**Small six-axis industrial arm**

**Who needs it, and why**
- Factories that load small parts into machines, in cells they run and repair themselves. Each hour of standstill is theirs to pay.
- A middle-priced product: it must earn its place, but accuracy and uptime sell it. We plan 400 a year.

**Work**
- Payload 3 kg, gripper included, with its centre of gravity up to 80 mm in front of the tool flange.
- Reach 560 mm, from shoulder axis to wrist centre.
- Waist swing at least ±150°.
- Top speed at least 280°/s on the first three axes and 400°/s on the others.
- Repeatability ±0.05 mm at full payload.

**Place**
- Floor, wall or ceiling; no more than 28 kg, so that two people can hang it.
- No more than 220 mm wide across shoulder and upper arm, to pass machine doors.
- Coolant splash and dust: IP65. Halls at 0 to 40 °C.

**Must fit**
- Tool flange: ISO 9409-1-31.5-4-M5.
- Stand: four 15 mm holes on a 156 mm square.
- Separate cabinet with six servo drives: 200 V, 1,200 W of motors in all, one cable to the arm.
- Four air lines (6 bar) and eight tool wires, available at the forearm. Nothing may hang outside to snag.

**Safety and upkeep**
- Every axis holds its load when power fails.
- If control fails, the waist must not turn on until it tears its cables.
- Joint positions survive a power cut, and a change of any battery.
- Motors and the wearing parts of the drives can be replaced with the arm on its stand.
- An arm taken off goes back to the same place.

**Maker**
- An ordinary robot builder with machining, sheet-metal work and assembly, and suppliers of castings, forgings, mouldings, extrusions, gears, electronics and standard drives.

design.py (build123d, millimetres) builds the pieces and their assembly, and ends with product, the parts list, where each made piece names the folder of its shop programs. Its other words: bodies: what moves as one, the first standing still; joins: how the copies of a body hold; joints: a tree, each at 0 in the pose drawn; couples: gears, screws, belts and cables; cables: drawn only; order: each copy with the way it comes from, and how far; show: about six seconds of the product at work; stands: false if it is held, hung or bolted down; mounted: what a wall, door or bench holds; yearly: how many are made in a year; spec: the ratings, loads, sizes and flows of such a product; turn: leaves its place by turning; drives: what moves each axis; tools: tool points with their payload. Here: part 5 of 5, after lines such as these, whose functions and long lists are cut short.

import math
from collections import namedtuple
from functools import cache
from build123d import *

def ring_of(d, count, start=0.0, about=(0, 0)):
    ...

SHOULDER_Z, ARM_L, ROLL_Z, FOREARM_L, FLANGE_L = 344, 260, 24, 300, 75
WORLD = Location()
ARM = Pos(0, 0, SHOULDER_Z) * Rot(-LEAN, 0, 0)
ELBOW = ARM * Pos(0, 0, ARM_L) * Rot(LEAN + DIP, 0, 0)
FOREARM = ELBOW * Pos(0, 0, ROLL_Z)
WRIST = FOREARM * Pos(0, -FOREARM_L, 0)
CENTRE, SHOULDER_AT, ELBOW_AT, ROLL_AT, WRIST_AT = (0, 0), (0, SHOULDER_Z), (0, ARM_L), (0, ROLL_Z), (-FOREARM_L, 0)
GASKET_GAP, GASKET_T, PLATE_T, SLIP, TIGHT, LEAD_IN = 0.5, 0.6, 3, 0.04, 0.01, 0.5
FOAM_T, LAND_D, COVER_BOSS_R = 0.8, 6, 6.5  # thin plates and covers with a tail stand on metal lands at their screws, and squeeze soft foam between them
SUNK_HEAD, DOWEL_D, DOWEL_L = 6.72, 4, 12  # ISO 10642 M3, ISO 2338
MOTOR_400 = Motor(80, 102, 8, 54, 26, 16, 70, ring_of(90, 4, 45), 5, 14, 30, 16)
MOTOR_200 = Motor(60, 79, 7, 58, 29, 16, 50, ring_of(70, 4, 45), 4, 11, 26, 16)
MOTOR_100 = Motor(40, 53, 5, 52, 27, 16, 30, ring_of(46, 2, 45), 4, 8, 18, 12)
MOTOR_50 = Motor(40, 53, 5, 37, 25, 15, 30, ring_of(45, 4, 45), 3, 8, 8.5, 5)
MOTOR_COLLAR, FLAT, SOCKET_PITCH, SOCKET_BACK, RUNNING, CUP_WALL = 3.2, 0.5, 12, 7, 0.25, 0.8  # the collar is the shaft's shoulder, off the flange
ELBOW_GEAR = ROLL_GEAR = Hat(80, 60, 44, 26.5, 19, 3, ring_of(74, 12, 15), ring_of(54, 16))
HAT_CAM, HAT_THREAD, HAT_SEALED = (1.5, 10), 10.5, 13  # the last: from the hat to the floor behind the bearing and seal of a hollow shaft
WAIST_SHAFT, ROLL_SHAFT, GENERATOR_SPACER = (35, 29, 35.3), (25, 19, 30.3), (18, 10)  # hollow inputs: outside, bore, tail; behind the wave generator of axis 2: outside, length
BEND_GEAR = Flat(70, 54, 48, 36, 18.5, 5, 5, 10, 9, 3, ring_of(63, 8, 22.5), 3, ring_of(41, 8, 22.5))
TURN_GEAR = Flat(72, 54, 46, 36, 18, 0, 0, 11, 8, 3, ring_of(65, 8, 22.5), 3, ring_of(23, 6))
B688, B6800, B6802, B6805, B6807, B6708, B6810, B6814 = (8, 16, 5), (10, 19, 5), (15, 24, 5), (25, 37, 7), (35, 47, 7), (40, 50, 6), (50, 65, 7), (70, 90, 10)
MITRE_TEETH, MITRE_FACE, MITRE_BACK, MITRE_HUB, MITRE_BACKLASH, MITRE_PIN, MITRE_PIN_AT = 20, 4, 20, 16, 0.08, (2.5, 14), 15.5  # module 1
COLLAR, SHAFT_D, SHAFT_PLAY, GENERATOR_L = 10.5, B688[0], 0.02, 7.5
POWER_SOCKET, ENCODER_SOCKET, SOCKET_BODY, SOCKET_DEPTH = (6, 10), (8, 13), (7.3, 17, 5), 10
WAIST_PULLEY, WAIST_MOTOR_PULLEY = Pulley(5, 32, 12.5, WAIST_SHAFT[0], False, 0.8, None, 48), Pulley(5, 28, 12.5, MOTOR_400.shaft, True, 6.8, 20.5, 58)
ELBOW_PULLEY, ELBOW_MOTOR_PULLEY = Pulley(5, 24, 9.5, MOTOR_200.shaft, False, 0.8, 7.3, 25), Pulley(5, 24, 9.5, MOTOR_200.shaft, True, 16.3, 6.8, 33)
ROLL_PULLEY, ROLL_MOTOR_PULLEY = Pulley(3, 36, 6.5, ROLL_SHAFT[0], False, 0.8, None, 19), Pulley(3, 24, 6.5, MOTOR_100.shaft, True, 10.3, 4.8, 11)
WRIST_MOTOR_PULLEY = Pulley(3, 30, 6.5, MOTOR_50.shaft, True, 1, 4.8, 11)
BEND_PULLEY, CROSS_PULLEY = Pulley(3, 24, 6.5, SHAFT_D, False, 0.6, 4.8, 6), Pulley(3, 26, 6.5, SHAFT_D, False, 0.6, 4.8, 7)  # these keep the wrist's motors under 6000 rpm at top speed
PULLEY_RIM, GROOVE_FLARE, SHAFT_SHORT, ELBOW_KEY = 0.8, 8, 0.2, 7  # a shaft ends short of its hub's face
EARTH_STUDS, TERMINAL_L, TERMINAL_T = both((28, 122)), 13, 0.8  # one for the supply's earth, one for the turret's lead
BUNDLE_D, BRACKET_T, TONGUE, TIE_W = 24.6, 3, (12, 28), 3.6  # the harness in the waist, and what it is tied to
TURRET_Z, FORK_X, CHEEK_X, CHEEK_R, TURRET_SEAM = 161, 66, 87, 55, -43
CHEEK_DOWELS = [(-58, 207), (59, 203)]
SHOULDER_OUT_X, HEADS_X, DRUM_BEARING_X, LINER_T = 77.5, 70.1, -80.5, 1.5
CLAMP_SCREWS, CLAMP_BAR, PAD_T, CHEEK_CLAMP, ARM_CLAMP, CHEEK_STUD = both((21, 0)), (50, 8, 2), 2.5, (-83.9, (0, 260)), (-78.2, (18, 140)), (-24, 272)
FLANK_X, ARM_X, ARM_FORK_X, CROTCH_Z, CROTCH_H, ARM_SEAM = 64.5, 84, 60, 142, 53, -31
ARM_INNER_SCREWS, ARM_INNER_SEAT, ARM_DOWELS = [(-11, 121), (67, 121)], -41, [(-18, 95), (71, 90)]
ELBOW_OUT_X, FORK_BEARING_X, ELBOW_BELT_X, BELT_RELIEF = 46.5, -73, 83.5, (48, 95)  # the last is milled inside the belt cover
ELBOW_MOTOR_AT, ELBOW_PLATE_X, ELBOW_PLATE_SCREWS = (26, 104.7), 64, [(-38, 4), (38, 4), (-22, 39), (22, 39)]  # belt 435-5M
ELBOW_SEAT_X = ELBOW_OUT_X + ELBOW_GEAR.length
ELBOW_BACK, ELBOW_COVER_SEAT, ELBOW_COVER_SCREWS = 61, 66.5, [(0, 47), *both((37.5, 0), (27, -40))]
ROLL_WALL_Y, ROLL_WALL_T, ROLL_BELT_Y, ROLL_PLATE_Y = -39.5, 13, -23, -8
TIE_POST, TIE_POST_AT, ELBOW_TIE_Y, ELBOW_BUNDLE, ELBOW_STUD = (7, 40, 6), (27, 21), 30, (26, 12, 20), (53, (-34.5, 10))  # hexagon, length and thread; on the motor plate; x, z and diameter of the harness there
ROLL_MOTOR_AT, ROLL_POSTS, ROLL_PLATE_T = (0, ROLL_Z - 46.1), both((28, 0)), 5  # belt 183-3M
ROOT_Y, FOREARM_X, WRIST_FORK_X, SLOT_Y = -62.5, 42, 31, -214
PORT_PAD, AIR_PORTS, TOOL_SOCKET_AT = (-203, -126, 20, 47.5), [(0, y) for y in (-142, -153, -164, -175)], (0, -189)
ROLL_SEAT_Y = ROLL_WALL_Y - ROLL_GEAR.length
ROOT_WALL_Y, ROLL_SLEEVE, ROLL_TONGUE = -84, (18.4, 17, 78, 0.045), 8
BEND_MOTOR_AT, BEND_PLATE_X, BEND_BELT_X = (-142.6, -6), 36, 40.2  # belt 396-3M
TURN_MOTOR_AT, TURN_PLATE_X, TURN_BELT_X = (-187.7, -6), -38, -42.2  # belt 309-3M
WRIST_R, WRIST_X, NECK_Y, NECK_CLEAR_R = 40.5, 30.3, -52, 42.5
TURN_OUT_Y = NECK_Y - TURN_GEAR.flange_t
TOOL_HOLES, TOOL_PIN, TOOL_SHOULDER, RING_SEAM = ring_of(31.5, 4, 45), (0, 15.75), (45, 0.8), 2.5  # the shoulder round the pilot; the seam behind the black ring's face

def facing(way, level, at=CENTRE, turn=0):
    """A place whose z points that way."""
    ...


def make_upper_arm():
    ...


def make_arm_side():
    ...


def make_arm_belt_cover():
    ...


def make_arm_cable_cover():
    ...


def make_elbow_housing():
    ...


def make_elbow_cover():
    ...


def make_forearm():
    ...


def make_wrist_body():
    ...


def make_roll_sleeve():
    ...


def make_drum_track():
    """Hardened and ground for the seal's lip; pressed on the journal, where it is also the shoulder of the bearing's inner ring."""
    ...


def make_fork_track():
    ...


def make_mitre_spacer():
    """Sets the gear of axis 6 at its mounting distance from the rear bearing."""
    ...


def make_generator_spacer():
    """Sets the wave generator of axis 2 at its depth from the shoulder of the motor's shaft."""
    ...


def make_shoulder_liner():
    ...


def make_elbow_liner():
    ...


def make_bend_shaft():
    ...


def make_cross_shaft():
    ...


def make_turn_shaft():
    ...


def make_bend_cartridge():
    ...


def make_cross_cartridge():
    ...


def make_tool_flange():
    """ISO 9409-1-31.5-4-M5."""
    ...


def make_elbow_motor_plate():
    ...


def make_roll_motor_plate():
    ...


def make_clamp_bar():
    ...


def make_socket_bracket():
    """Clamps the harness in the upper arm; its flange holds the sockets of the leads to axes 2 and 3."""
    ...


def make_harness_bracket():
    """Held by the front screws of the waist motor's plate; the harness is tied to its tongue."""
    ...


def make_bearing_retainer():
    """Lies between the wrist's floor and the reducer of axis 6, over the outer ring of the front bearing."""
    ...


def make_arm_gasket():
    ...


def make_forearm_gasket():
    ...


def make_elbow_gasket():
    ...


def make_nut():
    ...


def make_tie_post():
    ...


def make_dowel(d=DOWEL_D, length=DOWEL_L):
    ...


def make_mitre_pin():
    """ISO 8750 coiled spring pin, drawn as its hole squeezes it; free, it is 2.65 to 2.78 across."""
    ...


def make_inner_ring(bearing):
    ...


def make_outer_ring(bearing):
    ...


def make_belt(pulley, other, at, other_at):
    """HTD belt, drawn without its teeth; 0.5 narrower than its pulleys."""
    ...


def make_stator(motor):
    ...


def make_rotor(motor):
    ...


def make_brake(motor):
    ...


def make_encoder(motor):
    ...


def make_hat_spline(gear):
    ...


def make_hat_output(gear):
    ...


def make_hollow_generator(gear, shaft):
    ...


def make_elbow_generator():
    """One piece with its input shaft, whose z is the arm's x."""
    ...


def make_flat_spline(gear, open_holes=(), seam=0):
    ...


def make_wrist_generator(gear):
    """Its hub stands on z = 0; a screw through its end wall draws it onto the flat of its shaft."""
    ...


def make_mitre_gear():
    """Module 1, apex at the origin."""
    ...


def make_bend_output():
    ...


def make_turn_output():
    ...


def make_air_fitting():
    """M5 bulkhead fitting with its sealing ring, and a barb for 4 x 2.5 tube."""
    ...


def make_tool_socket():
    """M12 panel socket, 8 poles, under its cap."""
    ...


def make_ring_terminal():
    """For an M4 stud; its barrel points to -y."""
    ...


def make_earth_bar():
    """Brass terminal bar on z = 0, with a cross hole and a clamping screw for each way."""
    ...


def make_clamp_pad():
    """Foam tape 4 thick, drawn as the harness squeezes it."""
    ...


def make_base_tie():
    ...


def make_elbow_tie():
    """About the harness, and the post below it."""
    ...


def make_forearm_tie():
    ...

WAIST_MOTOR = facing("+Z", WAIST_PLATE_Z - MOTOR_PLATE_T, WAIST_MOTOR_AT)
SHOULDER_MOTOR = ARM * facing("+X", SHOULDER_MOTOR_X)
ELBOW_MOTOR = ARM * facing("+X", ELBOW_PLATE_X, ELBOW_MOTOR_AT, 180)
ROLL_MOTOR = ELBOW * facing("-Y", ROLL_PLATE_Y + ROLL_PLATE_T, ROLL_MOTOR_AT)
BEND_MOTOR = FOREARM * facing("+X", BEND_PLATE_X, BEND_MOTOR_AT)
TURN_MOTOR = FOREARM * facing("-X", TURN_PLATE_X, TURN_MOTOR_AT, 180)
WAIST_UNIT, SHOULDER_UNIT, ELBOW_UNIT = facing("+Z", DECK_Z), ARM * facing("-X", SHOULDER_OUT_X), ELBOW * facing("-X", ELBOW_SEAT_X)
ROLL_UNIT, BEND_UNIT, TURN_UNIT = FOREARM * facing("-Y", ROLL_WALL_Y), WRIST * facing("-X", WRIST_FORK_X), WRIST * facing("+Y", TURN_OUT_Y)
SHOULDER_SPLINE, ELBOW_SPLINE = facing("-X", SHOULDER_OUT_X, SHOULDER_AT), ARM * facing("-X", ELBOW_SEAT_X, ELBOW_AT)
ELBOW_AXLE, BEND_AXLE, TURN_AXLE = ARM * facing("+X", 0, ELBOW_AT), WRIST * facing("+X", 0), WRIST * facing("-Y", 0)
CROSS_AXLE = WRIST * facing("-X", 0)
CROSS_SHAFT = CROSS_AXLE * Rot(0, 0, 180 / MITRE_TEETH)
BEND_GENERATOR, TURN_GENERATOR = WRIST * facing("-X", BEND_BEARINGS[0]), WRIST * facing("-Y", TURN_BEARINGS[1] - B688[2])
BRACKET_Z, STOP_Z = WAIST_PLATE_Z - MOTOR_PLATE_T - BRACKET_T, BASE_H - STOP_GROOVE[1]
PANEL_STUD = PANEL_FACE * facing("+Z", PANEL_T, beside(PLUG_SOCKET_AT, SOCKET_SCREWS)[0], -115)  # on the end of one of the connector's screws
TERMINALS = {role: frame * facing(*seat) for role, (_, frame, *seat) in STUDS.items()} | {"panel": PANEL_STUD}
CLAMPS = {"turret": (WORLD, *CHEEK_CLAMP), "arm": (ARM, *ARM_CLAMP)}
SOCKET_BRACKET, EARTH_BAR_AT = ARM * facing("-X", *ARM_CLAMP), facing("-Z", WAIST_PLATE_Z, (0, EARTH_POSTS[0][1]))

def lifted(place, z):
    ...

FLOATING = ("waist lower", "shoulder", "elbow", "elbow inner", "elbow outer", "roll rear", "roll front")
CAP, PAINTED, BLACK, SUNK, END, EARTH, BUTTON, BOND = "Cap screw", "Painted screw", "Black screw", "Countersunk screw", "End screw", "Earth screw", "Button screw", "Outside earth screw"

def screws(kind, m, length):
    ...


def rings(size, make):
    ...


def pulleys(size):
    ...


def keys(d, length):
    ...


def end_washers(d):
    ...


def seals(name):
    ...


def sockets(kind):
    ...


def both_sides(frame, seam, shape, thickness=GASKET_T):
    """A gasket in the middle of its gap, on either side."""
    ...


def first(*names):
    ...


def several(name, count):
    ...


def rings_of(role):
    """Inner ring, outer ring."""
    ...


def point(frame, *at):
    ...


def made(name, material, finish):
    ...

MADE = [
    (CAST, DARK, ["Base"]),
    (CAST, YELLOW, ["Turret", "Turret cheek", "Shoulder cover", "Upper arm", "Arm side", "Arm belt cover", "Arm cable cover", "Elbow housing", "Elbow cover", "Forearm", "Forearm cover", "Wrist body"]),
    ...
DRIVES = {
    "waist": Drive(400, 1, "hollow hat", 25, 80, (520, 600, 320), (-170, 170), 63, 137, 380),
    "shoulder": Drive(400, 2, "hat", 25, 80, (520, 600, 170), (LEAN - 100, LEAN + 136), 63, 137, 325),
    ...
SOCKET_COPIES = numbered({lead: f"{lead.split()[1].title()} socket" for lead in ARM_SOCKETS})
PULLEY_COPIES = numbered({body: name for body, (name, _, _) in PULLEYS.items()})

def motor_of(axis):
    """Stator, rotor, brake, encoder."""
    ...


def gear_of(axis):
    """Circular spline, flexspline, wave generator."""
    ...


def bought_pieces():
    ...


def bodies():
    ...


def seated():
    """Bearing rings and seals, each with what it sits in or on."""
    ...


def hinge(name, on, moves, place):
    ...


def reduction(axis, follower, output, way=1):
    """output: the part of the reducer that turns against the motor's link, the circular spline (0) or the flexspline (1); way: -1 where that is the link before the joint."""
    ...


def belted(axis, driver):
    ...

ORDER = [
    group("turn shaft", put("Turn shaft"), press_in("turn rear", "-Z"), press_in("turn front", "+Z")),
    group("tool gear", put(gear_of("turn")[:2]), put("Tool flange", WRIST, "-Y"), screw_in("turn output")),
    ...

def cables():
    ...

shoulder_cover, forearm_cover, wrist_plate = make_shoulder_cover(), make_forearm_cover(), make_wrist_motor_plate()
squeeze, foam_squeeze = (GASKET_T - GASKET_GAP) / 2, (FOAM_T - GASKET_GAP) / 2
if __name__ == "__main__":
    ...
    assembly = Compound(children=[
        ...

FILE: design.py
        lifted(SHOULDER_MOTOR, MOTOR_COLLAR) * make_generator_spacer(),  # Generator spacer-1
        ARM * facing("+X", DRUM_BEARING_X + B6814[2]) * make_drum_track(),  # Drum track-1
        ARM * facing("-X", DRUM_BEARING_X) * make_shoulder_liner(),  # Shoulder liner-1
        ARM * make_upper_arm(),  # Upper arm-1
        ARM * make_arm_side(),  # Arm side-1
        ARM * make_arm_belt_cover(),  # Arm belt cover-1
        ARM * make_arm_cable_cover(),  # Arm cable cover-1
        *both_sides(ARM, ARM_X, make_arm_gasket()),  # Arm gasket
        *[frame * facing("+X", seam - DOWEL_L / 2, at) * make_dowel() for frame, seam, points in ((WORLD, TURRET_SEAM, CHEEK_DOWELS), (ARM, ARM_SEAM, ARM_DOWELS)) for at in points],  # Dowel
        facing("-X", *CHEEK_CLAMP) * make_clamp_bar(),  # Clamp bar-1
        SOCKET_BRACKET * make_socket_bracket(),  # Socket bracket-1
        *sockets(POWER_SOCKET),  # Power socket
        *sockets(ENCODER_SOCKET),  # Encoder socket
        *[frame * facing("-X", x, at) * make_clamp_pad() for frame, x, at in CLAMPS.values()],  # Clamp pad
        Pos(0, 0, BRACKET_Z) * make_harness_bracket(),  # Harness bracket-1
        Pos(0, 0, BRACKET_Z - TONGUE[1] / 2) * make_base_tie(),  # Base tie-1
        ROLL_MOTOR * facing("-Z", 0, TIE_POST_AT) * make_tie_post(),  # Tie post-1
        ELBOW * facing("+Y", ELBOW_TIE_Y, ELBOW_BUNDLE[:2], 180) * make_elbow_tie(),  # Elbow tie-1
        FOREARM * facing("-Y", ROOT_WALL_Y - ROLL_TONGUE / 2) * make_forearm_tie(),  # Forearm tie-1
        *[place * make_ring_terminal() for place in TERMINALS.values()],  # Earth terminal
        lifted(PANEL_STUD, TERMINAL_T) * make_nut(),  # Earth nut-1
        EARTH_BAR_AT * make_earth_bar(),  # Earth bar-1
        ARM * facing("+X", ELBOW_PLATE_X, ELBOW_MOTOR_AT) * make_elbow_motor_plate(),  # Elbow motor plate-1
        ARM * facing("+X", ELBOW_BELT_X) * make_belt(ELBOW_PULLEY, ELBOW_MOTOR_PULLEY, ELBOW_AT, ELBOW_MOTOR_AT),  # Elbow belt-1
        ELBOW_SPLINE * make_hat_spline(ELBOW_GEAR),  # Elbow circular spline-1
        ELBOW_UNIT * make_hat_output(ELBOW_GEAR),  # Elbow flexspline-1
        ELBOW_AXLE * make_elbow_generator(),  # Elbow wave generator-1
        ELBOW * facing("+X", FORK_BEARING_X + B6810[2]) * make_fork_track(),  # Fork track-1
        ELBOW * facing("-X", FORK_BEARING_X) * make_elbow_liner(),  # Elbow liner-1
        ELBOW * make_elbow_housing(),  # Elbow housing-1
        ELBOW * make_elbow_cover(),  # Elbow cover-1
        ELBOW * facing("-Y", ELBOW_BACK + GASKET_GAP + squeeze) * make_elbow_gasket(),  # Elbow gasket-1
        ROLL_MOTOR * make_roll_motor_plate(),  # Roll motor plate-1

        ELBOW * facing("-Y", ROLL_BELT_Y + ROLL_PULLEY.width) * make_belt(ROLL_PULLEY, ROLL_MOTOR_PULLEY, ROLL_AT, ROLL_MOTOR_AT),  # Roll belt-1
        ROLL_UNIT * make_hat_spline(ROLL_GEAR),  # Roll circular spline-1
        ROLL_UNIT * make_hat_output(ROLL_GEAR),  # Roll flexspline-1
        ROLL_UNIT * make_hollow_generator(ROLL_GEAR, ROLL_SHAFT),  # Roll wave generator-1
        FOREARM * make_forearm(),  # Forearm-1
        FOREARM * facing("-Y", ROLL_SEAT_Y - HAT_SEALED) * make_roll_sleeve(),  # Roll sleeve-1
        *[FOREARM * Rot(0, turn, 0) * forearm_cover for turn in (0, 180)],  # Forearm cover
        *both_sides(FOREARM, FOREARM_X, make_forearm_gasket(), FOAM_T),  # Forearm gasket
        *[FOREARM * facing("+Z", PORT_PAD[3], at) * make_air_fitting() for at in AIR_PORTS],  # Air port
        FOREARM * facing("+Z", PORT_PAD[3], TOOL_SOCKET_AT) * make_tool_socket(),  # Tool socket-1
        *[place * wrist_plate for place in (BEND_MOTOR, TURN_MOTOR)],  # Wrist motor plate
        FOREARM * facing("+X", BEND_BELT_X) * make_belt(BEND_PULLEY, WRIST_MOTOR_PULLEY, WRIST_AT, BEND_MOTOR_AT),  # Bend belt-1
        FOREARM * facing("+X", TURN_BELT_X - CROSS_PULLEY.width) * make_belt(CROSS_PULLEY, WRIST_MOTOR_PULLEY, WRIST_AT, TURN_MOTOR_AT),  # Turn belt-1
        WRIST * make_wrist_body(),  # Wrist body-1
        BEND_UNIT * make_flat_spline(BEND_GEAR),  # Bend circular spline-1
        BEND_UNIT * make_bend_output(),  # Bend flexspline-1
        BEND_GENERATOR * make_wrist_generator(BEND_GEAR),  # Bend wave generator-1
        BEND_AXLE * make_bend_cartridge(),  # Bend cartridge-1
        BEND_AXLE * make_bend_shaft(),  # Bend shaft-1
        CROSS_AXLE * make_cross_cartridge(),  # Cross cartridge-1
        CROSS_SHAFT * make_cross_shaft(),  # Cross shaft-1
        TURN_AXLE * make_turn_shaft(),  # Turn shaft-1
        lifted(TURN_UNIT, TURN_GEAR.length + 0.1) * make_bearing_retainer(),  # Bearing retainer-1
        *[place * make_mitre_gear() for place in (CROSS_SHAFT, TURN_AXLE)],  # Mitre gear
        *[place * facing("+X", -MITRE_PIN[1] / 2, (0, MITRE_PIN_AT)) * make_mitre_pin() for place in (CROSS_SHAFT, TURN_AXLE)],  # Mitre pin
        lifted(TURN_AXLE, MITRE_BACK) * make_mitre_spacer(),  # Mitre spacer-1
        TURN_UNIT * make_flat_spline(TURN_GEAR, ring_of(65, 4, 8) + ring_of(65, 4, 53), RING_SEAM),  # Turn circular spline-1
        TURN_UNIT * make_turn_output(),  # Turn flexspline-1
        TURN_GENERATOR * make_wrist_generator(TURN_GEAR),  # Turn wave generator-1
        TURN_AXLE * make_tool_flange(),  # Tool flange-1
        *[place * make_stator(MOTOR_400) for place in (WAIST_MOTOR, SHOULDER_MOTOR)],  # Stator 400 W
        *[place * make_rotor(MOTOR_400) for place in (WAIST_MOTOR, SHOULDER_MOTOR)],  # Rotor 400 W
        *[place * make_brake(MOTOR_400) for place in (WAIST_MOTOR, SHOULDER_MOTOR)],  # Brake 400 W
        *[place * make_encoder(MOTOR_400) for place in (WAIST_MOTOR, SHOULDER_MOTOR)],  # Encoder 400 W
        ELBOW_MOTOR * make_stator(MOTOR_200),  # Stator 200 W-1
        ELBOW_MOTOR * make_rotor(MOTOR_200),  # Rotor 200 W-1
        ELBOW_MOTOR * make_brake(MOTOR_200),  # Brake 200 W-1
        ELBOW_MOTOR * make_encoder(MOTOR_200),  # Encoder 200 W-1
        ROLL_MOTOR * make_stator(MOTOR_100),  # Stator 100 W-1
        ROLL_MOTOR * make_rotor(MOTOR_100),  # Rotor 100 W-1
        ROLL_MOTOR * make_brake(MOTOR_100),  # Brake 100 W-1
        ROLL_MOTOR * make_encoder(MOTOR_100),  # Encoder 100 W-1
        *[place * make_stator(MOTOR_50) for place in (BEND_MOTOR, TURN_MOTOR)],  # Stator 50 W
        *[place * make_rotor(MOTOR_50) for place in (BEND_MOTOR, TURN_MOTOR)],  # Rotor 50 W
        *[place * make_brake(MOTOR_50) for place in (BEND_MOTOR, TURN_MOTOR)],  # Brake 50 W
        *[place * make_encoder(MOTOR_50) for place in (BEND_MOTOR, TURN_MOTOR)],  # Encoder 50 W
        *pulleys(WAIST_PULLEY),  # Waist pulley
        *pulleys(WAIST_MOTOR_PULLEY),  # Waist motor pulley
        *pulleys(ELBOW_PULLEY),  # Elbow pulley
        *pulleys(ELBOW_MOTOR_PULLEY),  # Elbow motor pulley
        *pulleys(ROLL_PULLEY),  # Roll pulley
        *pulleys(ROLL_MOTOR_PULLEY),  # Roll motor pulley
        *pulleys(WRIST_MOTOR_PULLEY),  # Wrist motor pulley
        *pulleys(BEND_PULLEY),  # Bend pulley
        *pulleys(CROSS_PULLEY),  # Cross pulley
        *keys(MOTOR_400.shaft, MOTOR_400.key),  # Key 5x5x16
        *keys(MOTOR_200.shaft, MOTOR_200.key),  # Key 4x4x16
        *keys(ELBOW_PULLEY.bore, ELBOW_KEY),  # Key 4x4x7
        *keys(MOTOR_100.shaft, MOTOR_100.key),  # Key 2x2x12
        *keys(MOTOR_50.shaft, MOTOR_50.key),  # Key 2x2x5
        *end_washers(MOTOR_400.shaft),  # End washer M5
        *end_washers(MOTOR_200.shaft),  # End washer M4
        *end_washers(SHAFT_D),  # End washer M3
        *seals("Waist seal"),  # Waist seal
        *seals("Drum seal"),  # Drum seal
        *seals("Elbow seal"),  # Elbow seal
        *seals("Fork seal"),  # Fork seal
        *seals("Roll seal"),  # Roll seal
        *seals("Wrist seal"),  # Wrist seal
        *seals("Waist input seal"),  # Waist input seal
        *seals("Elbow input seal"),  # Elbow input seal
        *seals("Roll input seal"),  # Roll input seal
        *seals("Wrist input seal"),  # Wrist input seal
        *rings(B688, make_inner_ring),  # Inner ring 688
        *rings(B688, make_outer_ring),  # Outer ring 688
        *rings(B6800, make_inner_ring),  # Inner ring 6800
        *rings(B6800, make_outer_ring),  # Outer ring 6800
        *rings(B6802, make_inner_ring),  # Inner ring 6802
        *rings(B6802, make_outer_ring),  # Outer ring 6802
        *rings(B6805, make_inner_ring),  # Inner ring 6805
        *rings(B6805, make_outer_ring),  # Outer ring 6805
        *rings(B6807, make_inner_ring),  # Inner ring 6807
        *rings(B6807, make_outer_ring),  # Outer ring 6807
        *rings(B6708, make_inner_ring),  # Inner ring 6708
        *rings(B6708, make_outer_ring),  # Outer ring 6708
        *rings(B6810, make_inner_ring),  # Inner ring 6810
        *rings(B6810, make_outer_ring),  # Outer ring 6810
        *rings(B6814, make_inner_ring),  # Inner ring 6814
        *rings(B6814, make_outer_ring),  # Outer ring 6814
        *screws(BLACK, 3, 16),  # Black screw M3x16, thread lock
        *screws(BUTTON, 3, 8),  # Button screw M3x8, thread lock
        *screws(BUTTON, 5, 20),  # Button screw M5x20, thread lock
        *screws(CAP, 3, 8),  # Cap screw M3x8, thread lock
        *screws(CAP, 3, 10),  # Cap screw M3x10, thread lock
        *screws(CAP, 3, 12),  # Cap screw M3x12, thread lock
        *screws(CAP, 3, 16),  # Cap screw M3x16, thread lock
        *screws(CAP, 3, 20),  # Cap screw M3x20, thread lock
        *screws(CAP, 3, 25),  # Cap screw M3x25, thread lock
        *screws(CAP, 4, 8),  # Cap screw M4x8, thread lock
        *screws(CAP, 4, 10),  # Cap screw M4x10, thread lock
        *screws(CAP, 4, 12),  # Cap screw M4x12, thread lock
        *screws(CAP, 4, 16),  # Cap screw M4x16, thread lock
        *screws(CAP, 4, 20),  # Cap screw M4x20, thread lock
        *screws(CAP, 4, 30),  # Cap screw M4x30, thread lock
        *screws(CAP, 5, 14),  # Cap screw M5x14, thread lock
        *screws(CAP, 5, 16),  # Cap screw M5x16, thread lock
        *screws(CAP, 5, 20),  # Cap screw M5x20, thread lock
        *screws(SUNK, 3, 8),  # Countersunk screw M3x8, thread lock
        *screws(SUNK, 3, 10),  # Countersunk screw M3x10, thread lock
        *screws(EARTH, 4, 6),  # Earth screw M4x6
        *screws(EARTH, 4, 8),  # Earth screw M4x8
        *screws(EARTH, 4, 16),  # Earth screw M4x16
        *screws(END, 3, 8),  # End screw M3x8, thread lock
        *screws(END, 4, 10),  # End screw M4x10, thread lock
        *screws(END, 5, 12),  # End screw M5x12, thread lock
        *screws(BOND, 4, 6),  # Outside earth screw M4x6
        *screws(PAINTED, 3, 8),  # Painted screw M3x8, thread lock
        *screws(PAINTED, 3, 10),  # Painted screw M3x10, thread lock
        *screws(PAINTED, 4, 12),  # Painted screw M4x12, thread lock
        *screws(PAINTED, 5, 20),  # Painted screw M5x20, thread lock
        *screws(PAINTED, 5, 30),  # Painted screw M5x30, thread lock
    ])

product = {
    "name": "Six-axis industrial arm, 3 kg at 560 mm",
    "yearly": 400,
    "pieces": {name: made(name, material, finish) for material, finish, names in MADE for name in names} | bought_pieces(),
    "bodies": bodies(),
    # Sealant closes the seams of the turret and the upper arm and the face of the cross cartridge; the reducers come with O-rings in their faces, and the fittings and the plug with sealing rings; these aren't drawn
    "joins": [
        *([copy, seat, "press"] for copy, seat in seated() if copy not in [rings_of(role)[1] for role in FLOATING]),
        *([dowel, seat, "press"] for dowel, seat in zip(several("Dowel", 4), first("Turret", "Turret", "Upper arm", "Upper arm"))),
        *([pin, shaft, "press"] for pin, shaft in zip(several("Mitre pin", 2), first("Cross shaft", "Turn shaft"))),
        *([*first(piece, seat), "press"] for piece, seat in (("Waist sleeve", "Turret"), ("Roll sleeve", "Forearm"), ("Stop dog", "Turret"), ("Drum track", "Arm side"), ("Fork track", "Elbow housing"))),
        *([*first(piece, seat), "snap"] for piece, seat in (("Shoulder liner", "Arm side"), ("Elbow liner", "Elbow housing"))),
        *([PULLEY_COPIES[f"{axis} input"], gear_of(axis)[2], "clamp"] for axis in ("waist", "roll")), ["Back-up cell-1", "Cell holder-1", "clamp"],
        ["Hub seal-1", "Turret-1", "glue"], *([pad, bar, "glue"] for pad, bar in zip(several("Clamp pad", 2), first("Clamp bar", "Socket bracket"))), *([pad, "Stop bar-1", "glue"] for pad in several("Stop pad", 2)),
        ["Cheek wear sheet-1", "Turret cheek-1", "glue"], ["Cover wear sheet-1", "Shoulder cover-2", "glue"], *([copy, "Socket bracket-1", "snap"] for copy in SOCKET_COPIES.values()),
        # The ties hold the harness to these
        ["Base tie-1", "Harness bracket-1", "tie"], ["Elbow tie-1", "Tie post-1", "tie"], ["Forearm tie-1", "Roll sleeve-1", "tie"],
    ],
    "joints": [
        hinge("waist", "base", "turret", WAIST_UNIT), hinge("shoulder", "turret", "arm", ARM * facing("+X", 0)), hinge("elbow", "arm", "elbow", ELBOW_AXLE),
        hinge("roll", "elbow", "forearm", ROLL_UNIT), hinge("bend", "forearm", "wrist", BEND_AXLE), hinge("turn", "wrist", "flange", lifted(TURN_AXLE, -TURN_OUT_Y)),
        *(hinge(body, on, body, place) for body, on, place in (
            ("waist input", "base", WAIST_UNIT), ("waist rotor", "base", WAIST_MOTOR), ("shoulder rotor", "arm", SHOULDER_MOTOR),
            ("elbow input", "arm", lifted(ELBOW_AXLE, ELBOW_SEAT_X)), ("elbow rotor", "arm", ELBOW_MOTOR), ("roll input", "elbow", ROLL_UNIT), ("roll rotor", "elbow", ROLL_MOTOR),
            ("bend input", "forearm", lifted(BEND_AXLE, WRIST_FORK_X)), ("bend rotor", "forearm", BEND_MOTOR),
            ("turn input", "wrist", TURN_GENERATOR), ("cross shaft", "wrist", lifted(CROSS_AXLE, WRIST_X)), ("turn rotor", "forearm", TURN_MOTOR))),
    ],
    "couples": [
        *(reduction(axis, f"{axis} input", 1) for axis in ("waist", "elbow", "roll", "turn")),
        reduction("shoulder", "shoulder rotor", 0, -1),
        reduction("bend", "bend input", 0),
        {"follows": "cross shaft", "drive": "turn input", "ratio": -1, "between": several("Mitre gear", 2)},
        *(belted(axis, f"{axis} input") for axis in ("waist", "elbow", "roll", "bend")),
        belted("turn", "cross shaft"),
    ],
    "drives": [{"joint": axis, "by": motor_of(axis)[:2], "rated": d.rated, "peak": d.peak, "speed": d.speed, "brake": True} | ({"with": "bend"} if axis == "turn" else {}) for axis, d in DRIVES.items()],
    "tools": [{"on": "Tool flange-1", "at": point(TURN_AXLE, 0, 0, FLANGE_L), "payload_kg": 3}],
    # Supply, all from the controller's cabinet through the base connector:
    #   motors: three phases and earth at up to 200 V from six servo drives, which trip on overcurrent; 2.8 A rated and 8.4 A peak (waist, shoulder) and 1.6 and 4.8 A (elbow) on orange leads of 4 x 0.75 + 2 x 0.25 mm2,
    #     1.1 and 3.3 A (roll, bend, turn) on orange leads of 6 x 0.34 mm2; the cores are 600 V, 150 C, and 1.5 or 1.15 mm over their insulation
    #   brakes: 24 V, 0.3 A each, from the drives' brake outputs on the last two cores of the orange leads, with one return pole for all; they hold when the supply is off
    #   encoders: 5 V, 0.1 A each, and an RS-485 pair each, by the black trunk to the encoder board and on by the green leads of three screened pairs of 0.08 mm2; the 3.6 V cell keeps their count, by its red and black leads, and a 0.22 F capacitor while it is changed
    #   screens: the drain wire of each green lead ends on its encoder's case and on a pin of its own on the board, which bonds them and the trunk's braid to the base by its four plated screw pads
    #   the orange and green leads of axes 2 and 3 are parted, screen and all, at the four sockets under the arm's cable cover
    #   tool: 24 V, 1 A and six signals by the thin black lead of 8 x 0.2 mm2 to the M12 socket; four air lines, 6 bar, by the blue tubes to the forearm's ports
    #   earth: yellow-green leads of 1.5 mm2 from one pole to a stud of its own in the base, and from another to the earth bar, which takes the six motors' earth cores and the lead to the connector's shell and panel;
    #     from a second stud on to those of turret, upper arm, elbow and forearm (0.03 ohm in all); covers and side pieces are earthed by their screws, whose seats are bare, and the wrist holds nothing live
    #   poles, one wire each: 18 phases + 7 for the brakes + 16 for the trunk + 1 for its screen + 8 for the tool + 2 earths = 52
    #   the stop button on the pendant opens the cabinet's contactors, which cut drives and brakes; the arm has no fan and no other sensor
    "cables": cables(),
    "order": ORDER,
    "show": [
        {"move": {"waist": -85, "shoulder": 65, "elbow": -35, "bend": 50}, "seconds": 1.3},
        {"move": {"shoulder": 80, "elbow": -38, "bend": 38, "turn": 90}, "seconds": 0.6},
        {"move": {"waist": 0, "shoulder": 25, "elbow": -45, "roll": 120, "bend": -45, "turn": 0}, "seconds": 1.2},
        {"move": {"waist": 90, "shoulder": 65, "elbow": -35, "roll": 0, "bend": 50, "turn": -180}, "seconds": 1.3},
        {"move": {"shoulder": 80, "elbow": -38, "bend": 38}, "seconds": 0.5},
        {"move": dict.fromkeys(DRIVES, 0), "seconds": 1.3},
    ],
    "stands": False,
    "mounted": ["Base-1"],
    "spec": {"grams": 26000, "volts": 200, "watts": 1200, "ip": 65, "mates": [["Tool flange-1", "PCD 31.5"], ["Base-1", "holes 156"]]},
}
